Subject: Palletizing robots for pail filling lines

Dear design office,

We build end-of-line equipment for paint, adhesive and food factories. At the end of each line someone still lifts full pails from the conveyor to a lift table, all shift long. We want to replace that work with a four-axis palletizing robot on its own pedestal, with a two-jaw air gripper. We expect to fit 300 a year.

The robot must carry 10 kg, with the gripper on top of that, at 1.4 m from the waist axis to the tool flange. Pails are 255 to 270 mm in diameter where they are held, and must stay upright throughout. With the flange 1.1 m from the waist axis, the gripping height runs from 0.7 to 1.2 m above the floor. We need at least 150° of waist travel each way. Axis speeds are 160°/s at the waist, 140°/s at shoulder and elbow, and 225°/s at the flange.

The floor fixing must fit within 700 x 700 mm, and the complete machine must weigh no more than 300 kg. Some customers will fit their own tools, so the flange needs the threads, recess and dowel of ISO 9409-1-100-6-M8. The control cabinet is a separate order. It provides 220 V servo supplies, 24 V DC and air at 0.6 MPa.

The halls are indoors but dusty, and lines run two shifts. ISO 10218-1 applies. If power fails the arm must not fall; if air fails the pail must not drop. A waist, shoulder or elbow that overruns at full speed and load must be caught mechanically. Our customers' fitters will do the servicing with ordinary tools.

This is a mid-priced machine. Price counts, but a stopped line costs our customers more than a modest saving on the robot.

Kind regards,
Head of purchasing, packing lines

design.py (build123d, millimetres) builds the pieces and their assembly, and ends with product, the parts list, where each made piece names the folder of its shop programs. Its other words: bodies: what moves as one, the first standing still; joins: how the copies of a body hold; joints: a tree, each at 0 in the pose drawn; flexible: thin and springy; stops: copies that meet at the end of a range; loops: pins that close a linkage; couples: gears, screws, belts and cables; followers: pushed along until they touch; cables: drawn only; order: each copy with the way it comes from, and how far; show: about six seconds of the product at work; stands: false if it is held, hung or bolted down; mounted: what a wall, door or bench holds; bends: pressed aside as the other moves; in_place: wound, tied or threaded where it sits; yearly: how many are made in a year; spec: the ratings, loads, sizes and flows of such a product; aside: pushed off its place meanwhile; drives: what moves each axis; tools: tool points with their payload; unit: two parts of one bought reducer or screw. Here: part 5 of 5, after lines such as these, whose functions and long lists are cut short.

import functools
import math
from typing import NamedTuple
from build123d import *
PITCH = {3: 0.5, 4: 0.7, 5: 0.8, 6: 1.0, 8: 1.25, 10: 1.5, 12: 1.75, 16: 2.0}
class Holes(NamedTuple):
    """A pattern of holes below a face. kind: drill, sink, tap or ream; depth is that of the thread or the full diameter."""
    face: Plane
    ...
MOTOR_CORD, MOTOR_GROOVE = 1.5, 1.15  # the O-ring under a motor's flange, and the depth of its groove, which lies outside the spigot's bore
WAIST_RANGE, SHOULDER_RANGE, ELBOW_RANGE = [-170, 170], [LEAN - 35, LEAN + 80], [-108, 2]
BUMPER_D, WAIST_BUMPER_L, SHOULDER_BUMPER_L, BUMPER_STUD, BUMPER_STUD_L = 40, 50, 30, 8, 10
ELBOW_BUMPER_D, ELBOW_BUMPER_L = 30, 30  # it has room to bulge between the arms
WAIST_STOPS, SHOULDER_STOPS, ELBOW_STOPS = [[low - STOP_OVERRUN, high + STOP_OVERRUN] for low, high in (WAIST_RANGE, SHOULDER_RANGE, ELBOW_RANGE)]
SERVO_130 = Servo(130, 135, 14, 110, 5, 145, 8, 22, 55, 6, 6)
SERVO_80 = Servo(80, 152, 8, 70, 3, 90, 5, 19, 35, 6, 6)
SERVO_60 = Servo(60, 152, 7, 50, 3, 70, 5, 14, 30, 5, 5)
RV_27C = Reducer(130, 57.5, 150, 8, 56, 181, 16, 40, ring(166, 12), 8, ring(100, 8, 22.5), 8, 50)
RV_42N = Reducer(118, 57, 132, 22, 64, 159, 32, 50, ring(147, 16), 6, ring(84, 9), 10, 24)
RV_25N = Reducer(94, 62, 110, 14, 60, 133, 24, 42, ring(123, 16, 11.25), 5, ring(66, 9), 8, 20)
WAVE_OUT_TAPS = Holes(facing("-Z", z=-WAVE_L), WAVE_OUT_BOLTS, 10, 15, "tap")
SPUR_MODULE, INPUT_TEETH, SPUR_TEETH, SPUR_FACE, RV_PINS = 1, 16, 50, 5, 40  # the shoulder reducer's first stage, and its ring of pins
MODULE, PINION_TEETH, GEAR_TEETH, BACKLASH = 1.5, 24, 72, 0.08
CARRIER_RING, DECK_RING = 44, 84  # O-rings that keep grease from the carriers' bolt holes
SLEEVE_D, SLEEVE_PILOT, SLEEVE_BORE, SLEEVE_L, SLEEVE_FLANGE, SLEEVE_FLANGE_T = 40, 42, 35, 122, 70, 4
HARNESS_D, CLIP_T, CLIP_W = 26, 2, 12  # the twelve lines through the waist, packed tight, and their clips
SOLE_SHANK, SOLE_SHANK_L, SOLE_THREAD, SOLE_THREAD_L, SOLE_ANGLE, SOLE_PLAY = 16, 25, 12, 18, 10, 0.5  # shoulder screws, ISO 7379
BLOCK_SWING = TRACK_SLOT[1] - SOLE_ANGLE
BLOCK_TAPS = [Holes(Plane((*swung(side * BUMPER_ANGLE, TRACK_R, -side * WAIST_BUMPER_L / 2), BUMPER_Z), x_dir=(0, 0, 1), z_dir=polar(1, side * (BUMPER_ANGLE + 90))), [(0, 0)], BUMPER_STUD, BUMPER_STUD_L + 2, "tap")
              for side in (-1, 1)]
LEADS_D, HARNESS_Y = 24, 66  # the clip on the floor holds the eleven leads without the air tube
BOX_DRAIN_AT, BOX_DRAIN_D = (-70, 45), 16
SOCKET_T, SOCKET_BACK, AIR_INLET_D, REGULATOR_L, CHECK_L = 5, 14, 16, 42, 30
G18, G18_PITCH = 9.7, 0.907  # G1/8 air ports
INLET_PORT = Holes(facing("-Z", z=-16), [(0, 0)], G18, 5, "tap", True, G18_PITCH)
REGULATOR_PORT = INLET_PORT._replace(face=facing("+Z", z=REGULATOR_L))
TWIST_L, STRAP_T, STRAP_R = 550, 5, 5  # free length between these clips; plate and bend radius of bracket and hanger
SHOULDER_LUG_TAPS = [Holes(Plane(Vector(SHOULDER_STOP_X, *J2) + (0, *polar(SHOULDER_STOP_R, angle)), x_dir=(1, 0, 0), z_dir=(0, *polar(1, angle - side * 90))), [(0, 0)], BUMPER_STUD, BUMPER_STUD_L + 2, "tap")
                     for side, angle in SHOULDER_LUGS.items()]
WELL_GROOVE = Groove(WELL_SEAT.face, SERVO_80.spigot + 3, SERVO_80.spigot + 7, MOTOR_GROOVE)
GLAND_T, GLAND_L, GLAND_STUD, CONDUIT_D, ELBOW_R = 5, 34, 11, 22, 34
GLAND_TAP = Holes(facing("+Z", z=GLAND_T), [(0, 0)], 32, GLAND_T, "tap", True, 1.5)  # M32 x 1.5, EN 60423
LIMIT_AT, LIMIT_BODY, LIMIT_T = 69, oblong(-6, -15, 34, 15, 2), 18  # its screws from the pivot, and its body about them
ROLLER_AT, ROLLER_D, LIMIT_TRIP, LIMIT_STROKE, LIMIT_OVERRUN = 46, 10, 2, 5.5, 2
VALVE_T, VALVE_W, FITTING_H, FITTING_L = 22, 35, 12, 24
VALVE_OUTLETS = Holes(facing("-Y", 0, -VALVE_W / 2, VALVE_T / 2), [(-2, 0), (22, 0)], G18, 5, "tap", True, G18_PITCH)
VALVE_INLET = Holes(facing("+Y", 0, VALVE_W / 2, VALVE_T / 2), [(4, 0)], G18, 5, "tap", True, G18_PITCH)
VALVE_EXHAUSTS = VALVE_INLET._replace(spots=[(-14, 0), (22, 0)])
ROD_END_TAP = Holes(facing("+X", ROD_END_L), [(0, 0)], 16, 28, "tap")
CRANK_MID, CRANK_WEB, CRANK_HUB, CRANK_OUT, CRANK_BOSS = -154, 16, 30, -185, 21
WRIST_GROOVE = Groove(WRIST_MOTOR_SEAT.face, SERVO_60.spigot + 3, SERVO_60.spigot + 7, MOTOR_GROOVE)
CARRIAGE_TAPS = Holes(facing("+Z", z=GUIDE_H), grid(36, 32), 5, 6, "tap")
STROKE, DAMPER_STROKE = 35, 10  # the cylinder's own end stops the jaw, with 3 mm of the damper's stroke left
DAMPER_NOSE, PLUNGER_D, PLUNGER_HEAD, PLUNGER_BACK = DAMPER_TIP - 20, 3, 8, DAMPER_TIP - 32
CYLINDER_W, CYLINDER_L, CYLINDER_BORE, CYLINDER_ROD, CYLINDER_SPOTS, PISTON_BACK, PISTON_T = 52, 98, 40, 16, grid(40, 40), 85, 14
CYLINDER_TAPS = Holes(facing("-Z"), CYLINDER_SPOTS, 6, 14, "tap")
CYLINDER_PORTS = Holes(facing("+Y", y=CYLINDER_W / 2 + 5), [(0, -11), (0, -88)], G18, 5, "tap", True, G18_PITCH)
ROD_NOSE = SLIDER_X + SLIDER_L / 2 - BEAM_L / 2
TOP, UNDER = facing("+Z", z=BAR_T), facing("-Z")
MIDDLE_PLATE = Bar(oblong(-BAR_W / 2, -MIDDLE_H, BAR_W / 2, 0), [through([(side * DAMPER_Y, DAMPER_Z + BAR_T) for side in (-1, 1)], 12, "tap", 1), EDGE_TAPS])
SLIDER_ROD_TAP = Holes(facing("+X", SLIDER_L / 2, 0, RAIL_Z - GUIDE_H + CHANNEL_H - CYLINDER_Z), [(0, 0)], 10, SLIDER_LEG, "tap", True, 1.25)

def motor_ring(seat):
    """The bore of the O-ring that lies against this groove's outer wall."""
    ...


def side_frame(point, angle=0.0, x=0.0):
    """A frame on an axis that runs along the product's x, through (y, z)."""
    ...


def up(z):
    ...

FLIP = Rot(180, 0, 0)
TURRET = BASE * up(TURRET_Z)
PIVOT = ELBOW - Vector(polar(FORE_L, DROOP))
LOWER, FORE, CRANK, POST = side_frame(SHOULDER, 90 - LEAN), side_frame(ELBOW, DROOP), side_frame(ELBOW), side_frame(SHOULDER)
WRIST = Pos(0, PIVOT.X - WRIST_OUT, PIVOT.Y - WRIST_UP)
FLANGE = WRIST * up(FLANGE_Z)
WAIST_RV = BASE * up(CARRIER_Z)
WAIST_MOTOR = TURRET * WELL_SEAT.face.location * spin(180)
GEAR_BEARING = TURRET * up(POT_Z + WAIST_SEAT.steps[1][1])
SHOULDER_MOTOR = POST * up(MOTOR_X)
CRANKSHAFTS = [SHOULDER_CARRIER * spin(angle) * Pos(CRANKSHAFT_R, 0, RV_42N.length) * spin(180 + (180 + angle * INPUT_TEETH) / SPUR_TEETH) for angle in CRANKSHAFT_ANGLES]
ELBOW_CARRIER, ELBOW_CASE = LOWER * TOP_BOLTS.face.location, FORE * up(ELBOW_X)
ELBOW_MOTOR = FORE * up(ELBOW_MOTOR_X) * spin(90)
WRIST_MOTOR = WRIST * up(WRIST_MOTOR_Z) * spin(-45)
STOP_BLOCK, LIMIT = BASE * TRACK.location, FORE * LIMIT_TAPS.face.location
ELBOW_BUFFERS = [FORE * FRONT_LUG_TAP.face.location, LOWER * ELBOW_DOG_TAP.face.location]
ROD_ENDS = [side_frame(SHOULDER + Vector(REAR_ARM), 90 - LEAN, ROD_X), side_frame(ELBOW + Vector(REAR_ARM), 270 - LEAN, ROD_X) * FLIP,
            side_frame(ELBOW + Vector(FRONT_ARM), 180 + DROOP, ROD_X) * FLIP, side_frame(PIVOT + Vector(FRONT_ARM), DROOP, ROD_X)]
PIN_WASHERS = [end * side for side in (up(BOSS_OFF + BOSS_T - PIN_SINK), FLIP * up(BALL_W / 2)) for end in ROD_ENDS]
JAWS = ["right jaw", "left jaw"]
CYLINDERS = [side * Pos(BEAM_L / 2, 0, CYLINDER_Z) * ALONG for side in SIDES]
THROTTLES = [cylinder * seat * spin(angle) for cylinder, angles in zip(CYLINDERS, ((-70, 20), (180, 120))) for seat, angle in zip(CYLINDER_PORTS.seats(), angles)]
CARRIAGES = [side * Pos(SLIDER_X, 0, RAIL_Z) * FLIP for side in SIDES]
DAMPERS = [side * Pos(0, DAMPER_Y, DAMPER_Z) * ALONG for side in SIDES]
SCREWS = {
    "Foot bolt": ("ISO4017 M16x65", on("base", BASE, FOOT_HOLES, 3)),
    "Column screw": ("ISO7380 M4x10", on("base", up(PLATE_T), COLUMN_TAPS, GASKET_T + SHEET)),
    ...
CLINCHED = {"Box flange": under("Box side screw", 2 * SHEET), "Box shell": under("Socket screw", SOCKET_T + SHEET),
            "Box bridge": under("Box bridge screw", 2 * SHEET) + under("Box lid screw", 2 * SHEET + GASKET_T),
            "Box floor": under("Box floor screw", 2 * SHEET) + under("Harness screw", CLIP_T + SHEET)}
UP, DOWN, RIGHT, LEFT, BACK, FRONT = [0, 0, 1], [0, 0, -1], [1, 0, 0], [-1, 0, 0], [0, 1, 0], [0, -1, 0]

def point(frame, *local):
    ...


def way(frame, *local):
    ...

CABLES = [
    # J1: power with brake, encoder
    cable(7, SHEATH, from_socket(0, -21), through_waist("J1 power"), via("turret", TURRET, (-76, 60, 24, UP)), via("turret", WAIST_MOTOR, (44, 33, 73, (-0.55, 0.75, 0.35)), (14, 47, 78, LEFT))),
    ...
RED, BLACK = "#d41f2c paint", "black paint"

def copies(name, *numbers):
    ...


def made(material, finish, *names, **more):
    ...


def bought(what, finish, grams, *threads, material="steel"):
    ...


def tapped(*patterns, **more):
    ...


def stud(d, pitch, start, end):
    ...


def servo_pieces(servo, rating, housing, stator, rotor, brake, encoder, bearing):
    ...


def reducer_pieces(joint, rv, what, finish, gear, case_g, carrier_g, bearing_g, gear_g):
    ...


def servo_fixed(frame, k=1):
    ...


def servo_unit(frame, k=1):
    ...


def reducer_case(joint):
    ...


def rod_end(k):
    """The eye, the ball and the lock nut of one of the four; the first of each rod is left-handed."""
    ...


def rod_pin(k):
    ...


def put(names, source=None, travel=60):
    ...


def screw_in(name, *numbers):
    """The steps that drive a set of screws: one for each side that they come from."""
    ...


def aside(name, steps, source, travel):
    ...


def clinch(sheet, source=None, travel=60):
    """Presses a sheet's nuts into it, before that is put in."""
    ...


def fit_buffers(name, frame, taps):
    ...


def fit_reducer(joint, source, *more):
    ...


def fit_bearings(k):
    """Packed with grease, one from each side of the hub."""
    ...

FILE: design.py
def fit_rod(name, ends, source):
    steps = [put(f"{name}-1")]
    for k in ends:
        outward, (eye, ball, nut) = way(ROD_ENDS[k - 1], -1, 0, 0), rod_end(k)
        steps += [put(nut, outward), put([eye, ball], outward)]
    steps = aside(name.lower(), steps, source, 80)
    for k in ends:
        steps += [put(f"Pin spacer-{k}", source, 40), put(f"Rod pin-{k}", way(ROD_ENDS[k - 1], 0, 0, 1), 65)]
        for n in (k, k + 4):
            steps += [put(f"End washer-{n}", way(PIN_WASHERS[n - 1], 0, 0, 1), 20), *screw_in("Pin screw", n)]
    return steps


SHOULDER_RV = "cycloidal reducer, size 42N, 126:1, with input gear"
WAVE = "strain wave reducer, size 32, 80:1, with crossed-roller output bearing"
GUIDE, CYLINDER = "linear guide HGR20 x 200 with HGH20CA carriage", "compact air cylinder, 40 bore, stroke set to 35 by its maker's spacer, with magnet and 24 V reed switch"
ROD_END, VALVE, BEARING_6810 = "rod end ISO 12240-4 K 16, M16 female", "5/2 solenoid valve, 22 mm wide, G1/8, 24 V 3 W", "ball bearing 6810, 50 x 65 x 7"
LEFT_ROD_END, BEARING_32004, DAMPER = ROD_END + ", left-hand thread", "tapered roller bearing 32004 X, 20 x 42 x 15", "shock absorber, M12 x 1, 10 stroke, with return spring"
LIMIT_SWITCH = "safety limit switch with roller plunger and return spring, 30 mm wide, two positive-opening NC contacts, 24 V 2 A, prewired"

PAINTED_OVER = ("Shoulder case screw", "Elbow case screw", "Wave housing screw", "Keeper screw", "Lid screw", "Pin screw", "Elbow grease plug", "Lower gland screw", "Forearm gland screw", "Outlet screw", "Index screw")
CYLINDER_FITTINGS, VALVE_FEEDS, PLUNGERS = copies("Speed controller", 1, 2, 3, 4), ["Pressure valve-1", "Air elbow-5"], ["right plunger", "left plunger"]

BODIES = {
    "base": ["Floor plate-1"],
    "stop block": ["Stop block-1", *copies("Guide screw", 1, 2), *copies("Waist buffer", 1, 2)],
    "turret": ["Turret-1", "Gear case-1", "Turret dowel-1", *reducer_case("Waist"), "Waist O-ring-1", "Gear bearing outer-1", "Waist seal-1", "Cable bush-1", "Clip bracket-1", "Axis clip-2", "Turret clip-1", "Waist motor O-ring-1", *servo_fixed(80), "Lid gasket-1", "Turret lid-1",
               "Lid grommet-1", "Duct plate-1", "Duct grommet-1", "Shoulder carrier-1", "Shoulder seal-1", *servo_fixed(130), "Carrier O-ring-1", "Post-1", *copies("Post dowel", 1, 2), *rod_pin(1), *copies("Shoulder buffer", 1, 2)],
    "centre gear": ["Centre gear-1", "Gear bearing inner-1"],
    "waist rotor": ["Servo 80 rotor-1", "Waist pinion-1", "Pinion washer-1"],
    "shoulder rotor": ["Servo 130 rotor-1", "Shoulder input gear-1"],
    **{f"crankshaft {k}": [f"Shoulder spur gear-{k}"] for k in (1, 2, 3)},
    "lower arm": ["Lower arm-1", *reducer_case("Shoulder"), "Shoulder O-ring-1", "Conduit elbow-1", "Gland plate-1", "Conduit gland-1", "Cover gasket-1", "Arm cover-1", "Elbow carrier-1", "Carrier O-ring-2", "Crank stub-1",
                  *copies("Bearing inner", 1, 2), "Inner spacer-1", "Pivot cap-1", "Index block-1", "Elbow buffer-2"],
    "forearm": ["Forearm-1", *reducer_case("Elbow"), "Elbow O-ring-1", "Elbow seal-1", *servo_fixed(80, 2), *copies("Gland plate", 2, 3), *copies("Conduit gland", 2, 3), "Forearm grommet-1", "Cover gasket-2", "Arm cover-2", *copies("Valve", 1, 2),
                *copies("Valve coil", 1, 2), *copies("Air elbow", 1, 2, 3, 4), *VALVE_FEEDS, *copies("Silencer", 1, 2, 3, 4), *copies("Bearing outer", 3, 4), *copies("Pivot seal", 3, 4), "Outlet cover-1", "Air wye-1", "Forearm tie-1",
                "Limit switch-1", "Limit grommet-1", "Elbow buffer-1"],
    "limit plunger": ["Limit plunger-1"],
    "elbow rotor": ["Servo 80 rotor-2", "Elbow input gear-1"],
    "crank": ["Crank-1", *copies("Bearing outer", 1, 2), *copies("Pivot seal", 1, 2), *rod_pin(2), *rod_pin(3)],
    "rear rod": ["Rear rod-1", *rod_end(1)[::2], *rod_end(2)[::2]],
    "front rod": ["Front rod-1", *rod_end(3)[::2], *rod_end(4)[::2]],
    "wrist": ["Wrist-1", "Wrist axle-1", "Pivot cap-2", "Keeper-1", *copies("Side spacer", 1, 2), *copies("Bearing inner", 3, 4), "Inner spacer-2", *rod_pin(4), "Wave housing-1", "Crossed roller bearing-1", "Wave O-ring-1",
              "Wrist motor O-ring-1", *servo_fixed(60), *copies("Bundle tie", 1, 2)],
    "wrist rotor": ["Servo 60 rotor-1", "Wave generator-1"],
    "hand": ["Tool flange-1", "Flexspline-1", "Tool dowel-1", "Adapter-1", "Neck plate-1", "Beam-1", "Beam tie-1", "Middle plate-1", *CYLINDER_FITTINGS,
             *[f"{name}-{k}" for name in ("End plate", "Damper", "Damper nut", "Rail", "Cylinder", "Reed switch") for k in (1, 2)]],
    **{jaw: [f"{name}-{k}" for name in ("Slider", "Carriage", "Finger", "Long pad", "Tip pad", "Piston")] for k, jaw in enumerate(JAWS, 1)},
    **{plunger: [f"Damper plunger-{k}"] for k, plunger in enumerate(PLUNGERS, 1)},
}
for screw_set, (_, screw_seats) in SCREWS.items():
    for number, (carrier_body, _) in enumerate(screw_seats, 1):
        BODIES[carrier_body].append(f"{screw_set}-{number}")


def hinge(name, parent, child, frame, **more):
    return {"name": name, "type": "hinge", "on": parent, "moves": child, "at": point(frame), "axis": way(frame, 0, 0, 1), **more}


product = {
    "name": "Four-axis palletizing robot on a pedestal",
    "yearly": 300,
    "pieces": {
        **made("mild steel S235", BLACK, "Floor plate", "Column", "Top plate", "Duct plate", "Cable hanger", "Clip bracket"),
        **made("mild steel S235", RED, "Keeper", "Gland plate", "Index block"),
        **made("cast iron", BLACK, "Base"),
        **made("cast iron", RED, "Turret"),
        **made("ductile iron", RED, "Gear case"),
        **made("alloy steel 42CrMo4", "blackened steel", "Stop block"),
        **made("acetal (POM)", "black plastic", "Cable bush"),
        **made("aluminium A356", RED, "Lower arm", "Forearm", "Crank", "Post", "Wrist"),
        **made("steel DC01", BLACK, "Column cover", "Box flange", "Box shell", "Box bridge", "Box lid", "Box floor"),
        **made("steel DC01", RED, "Turret lid", "Arm cover", "Outlet cover"),
        **made("rubber NBR", "black rubber", "Long pad", "Tip pad"),
        **made("foam", "black rubber", "Column gasket", "Lid gasket", "Cover gasket", "Box gasket"),
        **made("felt", "#9a6a22 rubber", "Dust ring"),
        **made("steel C45", "blackened steel", "Cable sleeve", "Rod pin"),
        **made("FR4", "green plastic", "Battery board"),
        **made("case-hardening steel 16MnCr5", "steel", "Waist pinion"),
        **made("steel C45", RED, "Crank stub", "Front rod", "Rear rod", "Wrist axle"),
        **made("aluminium 7075-T6", "black anodised", "Tool flange"),
        **made("free-cutting steel 11SMnPb30", "blackened steel", "Foot collar", "Inner spacer", "Side spacer", "Pivot cap"),
        **made("free-cutting steel 11SMnPb30", "zinc steel", "Pin spacer"),
        **made("aluminium 6061-T6", "aluminium", "Adapter", "Neck plate", "Beam", "End plate", "Slider", "Finger"),
        **made("aluminium 6061-T6", "aluminium", "Middle plate", threads=tapped(*MIDDLE_PLATE.holes)),
        **servo_pieces(SERVO_130, "1500 W 4.8 N m", 1900, 2700, 1500, 1000, 80, 90),
        **servo_pieces(SERVO_80, "750 W 2.39 N m", 650, 1250, 650, 480, 50, 70),
        **servo_pieces(SERVO_60, "400 W 1.27 N m", 400, 650, 330, 280, 50, 45),
        **reducer_pieces("Waist", RV_27C, "hollow cycloidal reducer, size 27C, 36.57:1, with centre gear", "steel", "Centre gear", 3200, 3300, 300, 1400),
        **reducer_pieces("Shoulder", RV_42N, SHOULDER_RV, RED, "Shoulder input gear", 1700, 3750, 250, 450),
        "Shoulder spur gear": bought(SHOULDER_RV, "steel", 120),
        **reducer_pieces("Elbow", RV_25N, "cycloidal reducer, size 25N, 126:1, with input gear", RED, "Elbow input gear", 1300, 2150, 175, 200),
        "Wave housing": bought(WAVE, RED, 1500),
        "Crossed roller bearing": bought(WAVE, "steel", 330),

        "Flexspline": bought(WAVE, "steel", 1000, tapped(WAVE_OUT_TAPS)),
        "Wave generator": bought(WAVE, "steel", 400),
        "Gear bearing inner": bought(BEARING_6810, "steel", 24),
        "Gear bearing outer": bought(BEARING_6810, "steel", 28),
        "Bearing inner": bought(BEARING_32004, "steel", 66),
        "Bearing outer": bought(BEARING_32004, "steel", 34),
        "Rod end": bought(ROD_END, RED, 170, tapped(ROD_END_TAP)),
        "Rod end ball": bought(ROD_END, "steel", 55),
        "Left-hand rod end": bought(LEFT_ROD_END, RED, 170, tapped(ROD_END_TAP, left=True)),
        "Left-hand rod end ball": bought(LEFT_ROD_END, "steel", 55),
        "Left-hand rod nut": bought("thin nut DIN 439, M16 left-hand", RED, 18, tapped(Holes(UNDER, [(0, 0)], 16, 8, "tap"), left=True)),
        "Waist seal": bought("rotary shaft seal 40 x 55 x 7", "black rubber", 13, material="rubber NBR"),
        "Shoulder seal": bought("rotary shaft seal 35 x 50 x 8", "black rubber", 12, material="rubber NBR"),
        **{f"{name} seal": bought("rotary shaft seal 30 x 42 x 7", "black rubber", 8, material="rubber NBR") for name in ("Elbow", "Pivot")},
        **{f"{name} O-ring": {"bought": f"ORING {size}x2"} for name, size in (("Waist", 147), ("Shoulder", 129), ("Elbow", 107), ("Wave", 106), ("Carrier", CARRIER_RING), ("Deck", DECK_RING), ("Sleeve", SLEEVE_PILOT))},
        **{f"{name} motor O-ring": {"bought": f"ORING {motor_ring(seat)}x{MOTOR_CORD}"} for name, seat in (("Waist", WELL_GROOVE), ("Wrist", WRIST_GROOVE))},
        **{f"{name} buffer": bought(f"polyurethane buffer, 95 Shore A, {d} x {length}, with an M{BUMPER_STUD} stud", "black rubber", grams, stud(BUMPER_STUD, PITCH[BUMPER_STUD], 0, -BUMPER_STUD_L), material="TPU")
           for name, d, length, grams in (("Waist", BUMPER_D, WAIST_BUMPER_L, 95), ("Shoulder", BUMPER_D, SHOULDER_BUMPER_L, 65), ("Elbow", ELBOW_BUMPER_D, ELBOW_BUMPER_L, 38))},
        "Guide screw": bought(f"shoulder screw ISO 7379, {SOLE_SHANK} x {SOLE_SHANK_L}, thread M{SOLE_THREAD}", "blackened steel", 88, stud(SOLE_THREAD, PITCH[SOLE_THREAD], 0, -SOLE_THREAD_L)),
        "Limit switch": bought(LIMIT_SWITCH, BLACK, 70, material="zinc"),
        "Limit plunger": bought(LIMIT_SWITCH, "steel", 12),
        "Limit grommet": bought("grommet for a 10 mm hole", "black rubber", 1, material="rubber"),
        "Conduit gland": bought("cable gland M32 x 1.5, for 18 to 25 mm", "black plastic", 18, stud(GLAND_TAP.d, GLAND_TAP.pitch, GLAND_T, 0), material="PA6"),
        "Conduit elbow": bought("flanged 90 degree elbow gland, 22 mm bore", "black plastic", 28, material="PA6"),
        "Lid grommet": bought("grommet for a 22 mm hole", "black rubber", 3, material="rubber"),
        "Forearm grommet": bought("grommet for an 18 mm hole", "black rubber", 3, material="rubber"),
        "Duct grommet": bought("grommet for a 27 mm hole", "black rubber", 4, material="rubber"),
        "Power socket": bought("rectangular socket, size 10B, 42 poles and earth, 250 V 10 A, in a bulkhead housing", "grey paint", 160, material="aluminium"),
        "Signal socket": bought("rectangular socket, size 10B, 42 poles and earth, 250 V 10 A, coded, in a bulkhead housing", "grey paint", 160, material="aluminium"),
        "Air inlet": bought("bulkhead connector, push-in for 8 mm tube to G1/8 female", "chrome", 35, stud(AIR_INLET_D, 1.5, 0, -16), tapped(INLET_PORT), material="brass"),
        "Regulator": bought("in-line air regulator, G1/8, preset to 0.35 MPa", "zinc steel", 80, stud(G18, G18_PITCH, 0, -5), tapped(REGULATOR_PORT), material="zinc"),
        "Check valve": bought("non-return valve, G1/8 to 8 mm tube", "chrome", 20, stud(G18, G18_PITCH, 0, -5), material="brass"),
        "Box drain": bought("drain plug with a sintered filter, M16 x 1.5", "chrome", 28, stud(BOX_DRAIN_D, 1.5, 0, -14), material="brass"),
        "Valve": bought(VALVE, "aluminium", 140, tapped(VALVE_OUTLETS, VALVE_INLET, VALVE_EXHAUSTS), material="aluminium"),
        "Valve coil": bought(VALVE, "black plastic", 80, material="plastic"),
        "Air elbow": bought("push-in elbow, G1/8 to 8 mm tube", "black plastic", 14, stud(G18, G18_PITCH, 0, -5), material="brass"),
        "Speed controller": bought("push-in speed controller, meter-out, G1/8 to 8 mm tube", "black plastic", 22, stud(G18, G18_PITCH, 0, -5), material="brass"),
        "Pressure valve": bought("push-in elbow regulator, G1/8 to 8 mm tube, locked at 0.2 MPa", "black plastic", 30, stud(G18, G18_PITCH, 0, -5), material="brass"),
        "Silencer": bought("flat silencer, G1/8", "brass", 5, stud(G18, G18_PITCH, 0, -5), material="brass"),
        **{f"{name} clip": bought(f"cable clamp (P-clip), {d} mm, rubber-lined", "zinc steel", 12) for name, d in (("Harness", LEADS_D), ("Deck", HARNESS_D), ("Axis", HARNESS_D), ("Turret", HARNESS_D))},
        "Air wye": bought("push-in Y union for 8 mm tube", "black plastic", 9, material="plastic"),
        **{f"{name} tie": {"bought": f"cable tie 3.6 x {length}", "finish": "white plastic", "material": "PA6", "flexible": True} for name, length in (("Bundle", 100), ("Forearm", 370), ("Beam", 200))},
        "Rail": bought(GUIDE, "steel", 440),
        "Carriage": bought(GUIDE, "dark grey steel", 300, tapped(CARRIAGE_TAPS)),
        "Cylinder": bought(CYLINDER, "aluminium", 380, tapped(CYLINDER_TAPS, CYLINDER_PORTS), material="aluminium"),
        "Piston": bought(CYLINDER, "chrome", 190, stud(10, SLIDER_ROD_TAP.pitch, ROD_NOSE, ROD_NOSE - 12)),
        "Reed switch": bought(CYLINDER, "black plastic", 3, material="plastic"),
        "Damper": bought(DAMPER, "blackened steel", 48, stud(12, 1, DAMPER_NOSE, -22)),
        "Damper plunger": bought(DAMPER, "blackened steel", 7),
        "Anchor bolt": bought("sleeve anchor for concrete, with an M16 hexagon bolt", "zinc steel", 75),  # the part above the floor; the whole anchor weighs about 300 g
        "Rod nut": {"bought": "ISO4035 M16", "finish": RED},
        "Pinion washer": bought("washer ISO 7094, 6.6 x 22 x 2", "zinc steel", 5),
        "End washer": bought("washer DIN 6340, 8.4 x 23 x 4", RED, 11),
        **{name: {"bought": standard} for name, standard in (
            ("Bolt washer", "ISO7089 M16"), ("Foot nut", "ISO4032 M16"), ("Inlet nut", "ISO4035 M16x1.5"), ("Drain nut", "ISO4035 M16x1.5"), ("Damper nut", "ISO4035 M12x1"), ("Standoff", "STANDOFF M3x8"),
            ("Turret dowel", "ISO2338 8x20"), ("Post dowel", "ISO2338 8x22"), ("Tool dowel", "ISO2338 8x35"), ("Foot dowel", "ISO2338 10x24"), ("Earth washer", "ISO7089 M5"))},
        **{f"{sheet} nut": {"bought": "CLINCH M4"} for sheet in CLINCHED},
        **{name: {"bought": standard, "finish": "zinc steel" if "bolt" in name else RED if name in PAINTED_OVER else "blackened steel"} for name, (standard, _) in SCREWS.items()},
    },
    "bodies": BODIES,
    "joins": [
        ["Column-1", "Floor plate-1", "weld"], ["Top plate-1", "Column-1", "weld"],  # MIG fillets all round
        *[[f"Standoff-{k}", "Box floor-1", "press"] for k in (1, 2, 3, 4)],
        ["Waist seal-1", "Gear case-1", "press"], ["Shoulder seal-1", "Turret-1", "press"], ["Elbow seal-1", "Forearm-1", "press"],
        ["Gear bearing outer-1", "Gear case-1", "press"], ["Gear bearing inner-1", "Centre gear-1", "press"],
        *[[f"{name}-{k}", "Crank-1" if k < 3 else "Forearm-1", "press"] for name in ("Bearing outer", "Pivot seal") for k in (1, 2, 3, 4)],
        *[[f"Foot dowel-{k}", "Top plate-1", "press"] for k in (1, 2)], ["Dust ring-1", "Base-1", "glue"],
        *[[f"{sheet} nut-{k + 1}", f"{sheet}-1", "press"] for sheet, nuts in CLINCHED.items() for k in range(len(nuts))],
        *[[f"{pad}-{k}", f"Finger-{k}", "glue"] for pad in ("Long pad", "Tip pad") for k in (1, 2)],
        ["Forearm tie-1", "Forearm-1", "tie"], ["Beam tie-1", "Beam-1", "tie"],  # cable ties, closed by their ratchets
    ],
    # Shoulder and elbow also limit each other: the controller keeps the forearm between 20 degrees above level and 65 below; 2 degrees further, the limit switch cuts the drives and drops the brakes
    "joints": [
        hinge("waist", "base", "turret", WAIST_RV * up(30), range=WAIST_RANGE),
        hinge("shoulder", "turret", "lower arm", LOWER * up(-80), range=SHOULDER_RANGE, after={"elbow": -58}),
        hinge("elbow", "lower arm", "forearm", ELBOW_CASE * up(35), range=ELBOW_RANGE, after={"shoulder": 48}),
        hinge("flange", "wrist", "hand", WRIST * up(-31), range=[-360, 360], after={"shoulder": 45, "elbow": -50}),  # the robot's own range; this gripper's tubes hang free from the valves, and its work zone is set to a quarter turn each way
        hinge("wrist pivot", "forearm", "wrist", side_frame(PIVOT)),
        hinge("crank pivot", "lower arm", "crank", CRANK * up(CRANK_MID)),
        hinge("rear rod foot", "turret", "rear rod", ROD_ENDS[0]),
        hinge("front rod head", "crank", "front rod", ROD_ENDS[2]),
        hinge("centre gear", "turret", "centre gear", GEAR_BEARING),
        hinge("stop block", "base", "stop block", STOP_BLOCK, range=[-BLOCK_SWING, BLOCK_SWING]),
        hinge("waist rotor", "turret", "waist rotor", WAIST_MOTOR),
        hinge("shoulder rotor", "turret", "shoulder rotor", SHOULDER_MOTOR),
        *[hinge(f"crankshaft {k}", "turret", f"crankshaft {k}", shaft * FLIP * up(5)) for k, shaft in enumerate(CRANKSHAFTS, 1)],
        hinge("elbow rotor", "forearm", "elbow rotor", ELBOW_MOTOR),
        hinge("wrist rotor", "wrist", "wrist rotor", WRIST_MOTOR),
        *[{"name": jaw, "type": "slide", "on": "hand", "moves": jaw, "at": point(carriage, 0, 0, 10), "axis": way(carriage, -1, 0, 0), "range": [0, STROKE]} for jaw, carriage in zip(JAWS, CARRIAGES)],
        *[{"name": plunger, "type": "slide", "on": "hand", "moves": plunger, "at": point(damper, 0, 0, PLUNGER_BACK), "axis": way(damper, 0, 0, -1), "range": [0, DAMPER_STROKE]} for plunger, damper in zip(PLUNGERS, DAMPERS)],
        {"name": "limit plunger", "type": "slide", "on": "forearm", "moves": "limit plunger", "at": point(LIMIT, 0, 0, LIMIT_T / 2), "axis": way(LIMIT, 1, 0, 0), "range": [0, LIMIT_STROKE]},
    ],
    "loops": [{"between": [rod, link], "at": point(end), "axis": RIGHT} for rod, link, end in (("rear rod", "crank", ROD_ENDS[1]), ("front rod", "wrist", ROD_ENDS[3]))],
    "stops": [
        *[{"joint": "waist", "at": at, "between": ["Stop block-1", "Gear case-1"]} for at in WAIST_STOPS],
        *[{"joint": "stop block", "at": side * BLOCK_SWING, "between": [f"Guide screw-{k}", "Base-1"]} for k, side in ((1, 1), (2, -1))],
        *[{"joint": "shoulder", "at": at, "between": [f"Shoulder buffer-{k}", "Lower arm-1"]} for k, at in enumerate(SHOULDER_STOPS, 1)],
        *[{"joint": "elbow", "at": at, "between": pair} for at, pair in zip(ELBOW_STOPS, (["Elbow buffer-2", "Forearm-1"], ["Elbow buffer-1", "Lower arm-1"]))],
        *[{"joint": "limit plunger", "at": at, "between": ["Limit plunger-1", "Limit switch-1"]} for at in (0, LIMIT_STROKE)],
        *[{"joint": jaw, "at": at, "between": [f"Piston-{k}", f"Cylinder-{k}"]} for k, jaw in enumerate(JAWS, 1) for at in (0, STROKE)],
        *[{"joint": plunger, "at": at, "between": [f"Damper plunger-{k}", f"Damper-{k}"]} for k, plunger in enumerate(PLUNGERS, 1) for at in (0, DAMPER_STROKE)],
    ],
    "followers": [*[{"joint": plunger, "between": [f"Damper plunger-{k}", f"Slider-{k}"], "toward": -1} for k, plunger in enumerate(PLUNGERS, 1)],
                  {"joint": "limit plunger", "between": ["Limit plunger-1", "Wrist-1"], "toward": -1}],
    "bends": [[buffer, "Base-1"] for buffer in copies("Waist buffer", 1, 2)],
    "couples": [
        {"follows": "centre gear", "drive": "waist", "ratio": -36.57, "between": ["Centre gear-1", "Waist carrier-1"], "unit": True},
        {"follows": "waist rotor", "drive": "centre gear", "ratio": -GEAR_TEETH / PINION_TEETH, "between": ["Waist pinion-1", "Centre gear-1"]},
        *[{"follows": f"crankshaft {k}", "drive": "shoulder", "ratio": RV_PINS, "between": [f"Shoulder spur gear-{k}", "Shoulder case-1"], "unit": True} for k in (1, 2, 3)],
        {"follows": "shoulder rotor", "drive": "crankshaft 1", "ratio": -SPUR_TEETH / INPUT_TEETH, "between": ["Shoulder input gear-1", "Shoulder spur gear-1"]},
        {"follows": "elbow rotor", "drive": "elbow", "ratio": -126, "between": ["Elbow input gear-1", "Elbow carrier-1"], "unit": True},
        {"follows": "wrist rotor", "drive": "flange", "ratio": -80, "between": ["Wave generator-1", "Flexspline-1"], "unit": True},
    ],
    "drives": [  # within both the reducer's rating and motor torque x ratio x 0.8 (cycloidal) or 0.7 (strain wave)
        {"joint": "waist", "by": ["Servo 80 stator-1", "Servo 80 rotor-1"], "rated": 205, "peak": 600, "speed": 160, "brake": True},
        {"joint": "shoulder", "by": ["Servo 130 stator-1", "Servo 130 rotor-1"], "rated": 410, "peak": 1020, "speed": 140, "brake": True},
        {"joint": "elbow", "by": ["Servo 80 stator-2", "Servo 80 rotor-2"], "rated": 230, "peak": 610, "speed": 140, "brake": True},
        {"joint": "flange", "by": ["Servo 60 stator-1", "Servo 60 rotor-1"], "rated": 70, "peak": 210, "speed": 225, "brake": True},
        # The right jaw, at 0.35 MPa, shuts to its end stop and is the datum; the left, at 0.2 MPa, presses the work against it: at most 87 N m on a carriage, which bears 200
        {"joint": "right jaw", "by": ["Cylinder-1", "Piston-1"], "rated": 350, "peak": 440, "speed": 150},
        {"joint": "left jaw", "by": ["Cylinder-2", "Piston-2"], "rated": 200, "peak": 250, "speed": 150},
    ],
    "tools": [{"on": "Tool flange-1", "at": point(FLANGE), "payload_kg": 10}],
    # Supplies, all from the control cabinet, which is left out; it fuses each of them, and its two-channel stop cuts the drives and drops the brakes:
    #   motors  3 x 220 V from four servo drives, power socket: J1 and J3 4 A (12 peak), J2 6 A (18 peak), J4 2.6 A (8 peak), each with earth, two poles to a phase
    #   brakes  24 V from the drives' brake outputs, 0.5 A each by two cores of the motor's power cable; J2 0.8 A by a lead of its own
    #   encoders  5 V 0.2 A each and RS-485 to the drives, signal socket, one shielded cable each; 3.6 V standby from the battery board, fused at 0.25 A
    #   valves  24 V 0.13 A each from two controller outputs; reed switches to two inputs; both by the signal socket and the tool cable
    #   limit switch  24 V, one contact in each channel of the stop circuit, by a lead of its own to the signal socket; a release button in the cabinet bridges it for jogging back
    #   air  0.6 MPa at the inlet, 0.35 behind its regulator and non-return valve; by an 8 mm tube to the valves, which shut the jaws when their coils are off, and out through the silencers;
    #        the left jaw's valve is fed through the 0.2 MPa regulator, and all four cylinder ports meter their exhaust
    "cables": CABLES,
    "order": [
        put("Floor plate-1"), put("Column-1", UP), put("Top plate-1", UP), put(copies("Bolt washer", 1, 2, 3, 4), UP), put(copies("Anchor bolt", 1, 2, 3, 4), UP), put(copies("Foot dowel", 1, 2), UP),
        *aside("waist", [
            put("Gear case-1"), put(["Gear bearing inner-1", "Gear bearing outer-1"], DOWN, 80),
            *fit_reducer("Waist", DOWN, "Centre gear-1"), *screw_in("Waist case screw"), put("Waist seal-1", UP, 30), *screw_in("Waist grease plug"), put("Waist motor O-ring-1", UP),
            *aside("waist motor", [put(servo_unit(80)), put("Waist pinion-1", DOWN), put("Pinion washer-1", DOWN), *screw_in("Pinion screw")], UP, 60), *screw_in("Waist motor screw"),
            put("Cable bush-1", UP, 30), *screw_in("Bush screw"), put("Turret clip-1", UP, 30), *screw_in("Turret clip screw"),
            put("Clip bracket-1", RIGHT, 140), *screw_in("Bracket screw"), put("Axis clip-2", FRONT, 40), *screw_in("Axis clip screw", 2),
            put("Turret dowel-1", UP), *aside("turret", [put("Turret-1"), put("Shoulder seal-1", RIGHT, 80), *fit_buffers("Shoulder buffer", TURRET, SHOULDER_LUG_TAPS)], UP, 200), *screw_in("Gear case screw"),
            *aside("base", [put("Base-1"), *aside("waist stop", [put("Stop block-1"), *fit_buffers("Waist buffer", STOP_BLOCK, BLOCK_TAPS)], UP, 120), put(copies("Guide screw", 1, 2), DOWN, 50),
                            *screw_in("Waist drain plug"), put("Deck O-ring-1", UP), put("Dust ring-1", UP)], DOWN, 200), *screw_in("Deck screw"),
            put("Sleeve O-ring-1", DOWN), put("Cable sleeve-1", DOWN, 170), *screw_in("Sleeve screw"), put("Cable hanger-1", DOWN), {**put(copies("Hanger screw", 1, 2, 3)), "path": [[0, 0, -60], [80, 0, 0]]},
            put("Axis clip-1", FRONT, 40), *screw_in("Axis clip screw", 1), put(copies("Deck clip", 1, 2), BACK, 40), *screw_in("Deck clip screw"), *screw_in("Notch screw")], UP, TWIST_L),
        put("Foot collar-1", UP, 30), put(copies("Bolt washer", 5, 6, 7), UP, 30), *screw_in("Foot bolt"), put(copies("Foot nut", 1, 2, 3, 4), DOWN),
        put("Column gasket-1", RIGHT, 20), put("Column cover-1", RIGHT, 20), *screw_in("Column screw"),
        put("Carrier O-ring-1", LEFT),
        *aside("lower arm", [put("Lower arm-1"), *fit_reducer("Shoulder", RIGHT, *copies("Shoulder spur gear", 1, 2, 3)), *screw_in("Shoulder case screw"), *screw_in("Shoulder grease plug"),
                             put("Elbow buffer-2", way(ELBOW_BUFFERS[1], 0, 0, 1), 20), put("Index block-1", RIGHT), *screw_in("Index screw"),
                             put("Conduit elbow-1", LEFT), put("Gland plate-1", RIGHT), *screw_in("Lower gland screw"), put("Conduit gland-1", RIGHT)], LEFT, 80), *screw_in("Shoulder carrier screw"),
        *aside("shoulder motor", [put(servo_unit(130)), put("Shoulder input gear-1", LEFT), *screw_in("Shoulder gear screw")], RIGHT, 150), *screw_in("Shoulder motor screw"),
        put("Carrier O-ring-2", RIGHT),
        *aside("forearm", [put("Forearm-1"), put("Elbow seal-1", RIGHT), put("Limit grommet-1", LEFT), put("Elbow buffer-1", way(ELBOW_BUFFERS[0], 0, 0, 1), 20),
                           *fit_bearings(2), *fit_reducer("Elbow", LEFT), *screw_in("Elbow case screw"), *screw_in("Elbow grease plug"),
                           put("Outlet cover-1", RIGHT), *screw_in("Outlet screw"), put([*copies("Gland plate", 2, 3), "Forearm grommet-1"], RIGHT), *screw_in("Forearm gland screw"), put(copies("Conduit gland", 2, 3), RIGHT)], RIGHT, 60),
        put("Crank stub-1", LEFT), *screw_in("Elbow carrier screw"),
        *aside("elbow motor", [put(servo_unit(80, 2)), put("Elbow input gear-1", LEFT), *screw_in("Elbow gear screw")], RIGHT, 120), *screw_in("Elbow motor screw"),
        *aside("crank", [put("Crank-1"), *fit_bearings(1)], LEFT, 70), put("Pivot cap-1", LEFT), *screw_in("Stub screw"),
        put(copies("Post dowel", 1, 2), LEFT, 30), put("Post-1", LEFT, 30), *screw_in("Post screw"),
        put("Side spacer-1", LEFT, 30), put("Side spacer-2", RIGHT, 30), put("Wrist-1", FRONT, 120), put("Wrist axle-1", RIGHT, 120), put("Keeper-1", DOWN, 20), *screw_in("Keeper screw"),
        put("Pivot cap-2", LEFT, 20), *screw_in("Axle screw"), put(["Limit switch-1", "Limit plunger-1"], LEFT, 30), *screw_in("Limit switch screw"),
        *fit_rod("Rear rod", (1, 2), BACK), *fit_rod("Front rod", (3, 4), UP),
        put("Wrist motor O-ring-1", UP), put(servo_unit(60), UP), *screw_in("Wrist motor screw"), put("Wave generator-1", DOWN), *screw_in("Generator screw"),
        *aside("wave reducer", [put(["Wave housing-1", "Crossed roller bearing-1", "Flexspline-1"]), put("Wave O-ring-1", UP)], DOWN, 60), *screw_in("Wave housing screw"),
        put("Tool flange-1", DOWN), *screw_in("Flange screw"),
        put(copies("Cover gasket", 1, 2), LEFT, 20), put(copies("Arm cover", 1, 2), LEFT, 20), *screw_in("Cover screw"),
        put("Lid gasket-1", UP, 20), *aside("lid", [put("Turret lid-1"), put("Lid grommet-1", UP)], UP, 20), *screw_in("Lid screw"),
        *aside("duct plate", [put("Duct plate-1"), put("Duct grommet-1", UP)], UP, 30), *screw_in("Duct screw"),
        *clinch("Box flange", BACK, 60), *screw_in("Box flange screw"), put("Earth washer-1", BACK), *screw_in("Earth screw"),
        *aside("connector box", [
            *clinch("Box floor"), put("Box drain-1", UP, 30), put("Drain nut-1", DOWN, 30), put(copies("Standoff", 1, 2, 3, 4), DOWN), put("Battery board-1", UP), *screw_in("Board screw"), *clinch("Box shell", BACK, 170), *screw_in("Box floor screw"),
            put(["Power socket-1", "Signal socket-1", "Air inlet-1"], BACK), *screw_in("Socket screw"), *[put(f"{name}-1", FRONT, 30) for name in ("Inlet nut", "Regulator", "Check valve")]], BACK, 60),
        *screw_in("Box side screw"), {**put("Harness clip-1"), "path": [[-30, 0, 0], [0, 0, 140]]}, *screw_in("Harness screw"),
        *clinch("Box bridge", UP, 25), *screw_in("Box bridge screw"), put("Box gasket-1", BACK, 160), put("Box lid-1", BACK, 160), *screw_in("Box lid screw"),
        *[step for k in (1, 2) for step in aside(f"valve {k}", [put([f"Valve-{k}", f"Valve coil-{k}"]), put(copies("Air elbow", 2 * k - 1, 2 * k), way(FORE, -1, 0, 0)),
                                                                put(copies("Silencer", 2 * k - 1, 2 * k), way(FORE, 1, 0, 0)), put(VALVE_FEEDS[k - 1], way(FORE, 1, 0, 0))], way(FORE, 0, 1, 0), 30)], *screw_in("Valve screw"),
        *aside("gripper", [
            put("Beam-1"), put(["Rail-1", "Carriage-1"], DOWN), put(["Rail-2", "Carriage-2"], DOWN), *screw_in("Rail screw", 1, 2, 4, 5),
            {**screw_in("Rail screw", 3, 6)[0], "aside": {"Carriage-1": [-60, 0, 0], "Carriage-2": [60, 0, 0]}},
            put("Middle plate-1", DOWN), *screw_in("Middle plate screw"), put(["Damper-1", "Damper plunger-1"], RIGHT), put(["Damper-2", "Damper plunger-2"], LEFT), put("Damper nut-1", RIGHT, 90), put("Damper nut-2", LEFT, 90),
            put(copies("Slider", 1, 2), DOWN), *screw_in("Carriage screw"),
            *[step for k, outward in ((1, RIGHT), (2, LEFT)) for step in aside(f"cylinder {k}", [
                put([f"Cylinder-{k}", f"Piston-{k}", f"Reed switch-{k}"]), put(CYLINDER_FITTINGS[2 * k - 2:2 * k], UP), put(f"End plate-{k}", [-v for v in outward]),
                *screw_in("Cylinder screw", *range(4 * k - 3, 4 * k + 1))], outward, 60)], *screw_in("End plate screw"),
            put(copies("Finger", 1, 2), DOWN), *screw_in("Finger screw"), put(["Long pad-1", "Tip pad-1"], LEFT, 20), put(["Long pad-2", "Tip pad-2"], RIGHT, 20),
            put("Neck plate-1", UP), *screw_in("Neck screw"), put("Tool dowel-1", UP), put("Adapter-1", UP)], DOWN, 40), *screw_in("Tool screw"),
        put("Air wye-1", RIGHT), {"put": ["Forearm tie-1", "Beam tie-1", *copies("Bundle tie", 1, 2)], "in_place": "tied"},
    ],
    "show": [
        {"move": {"waist": -50, "shoulder": 70, "elbow": -45, "flange": 40}, "seconds": 1.4},
        {"move": {"right jaw": STROKE}, "seconds": 0.4},
        {"move": {"left jaw": STROKE}, "seconds": 0.4},
        {"move": {"shoulder": 25, "elbow": -40}, "seconds": 0.9},
        {"move": {"waist": 70, "flange": -60}, "seconds": 1.2},
        {"move": {"shoulder": 80, "elbow": -75}, "seconds": 0.9},
        {"move": {"right jaw": 0, "left jaw": 0}, "seconds": 0.4},
        {"move": {"waist": 0, "shoulder": 0, "elbow": 0, "flange": 0}, "seconds": 1.3},
    ],
    "stands": False,
    "mounted": ["Floor plate-1", *copies("Anchor bolt", 1, 2, 3, 4)],
    "spec": {
        "grams": 238000,
        "volts": 220,
        "mates": [["Tool flange-1", "PCD 100"]],
        "flows": [{"of": "air", "bar": bar, "in": point(throttle, FITTING_L - 2, 0, FITTING_H), "out": point(cylinder, 0, 0, PISTON_BACK + 3), "bore": 2} for bar, throttle, cylinder in zip((3.5, 2), THROTTLES[1::2], CYLINDERS)],
    },
}
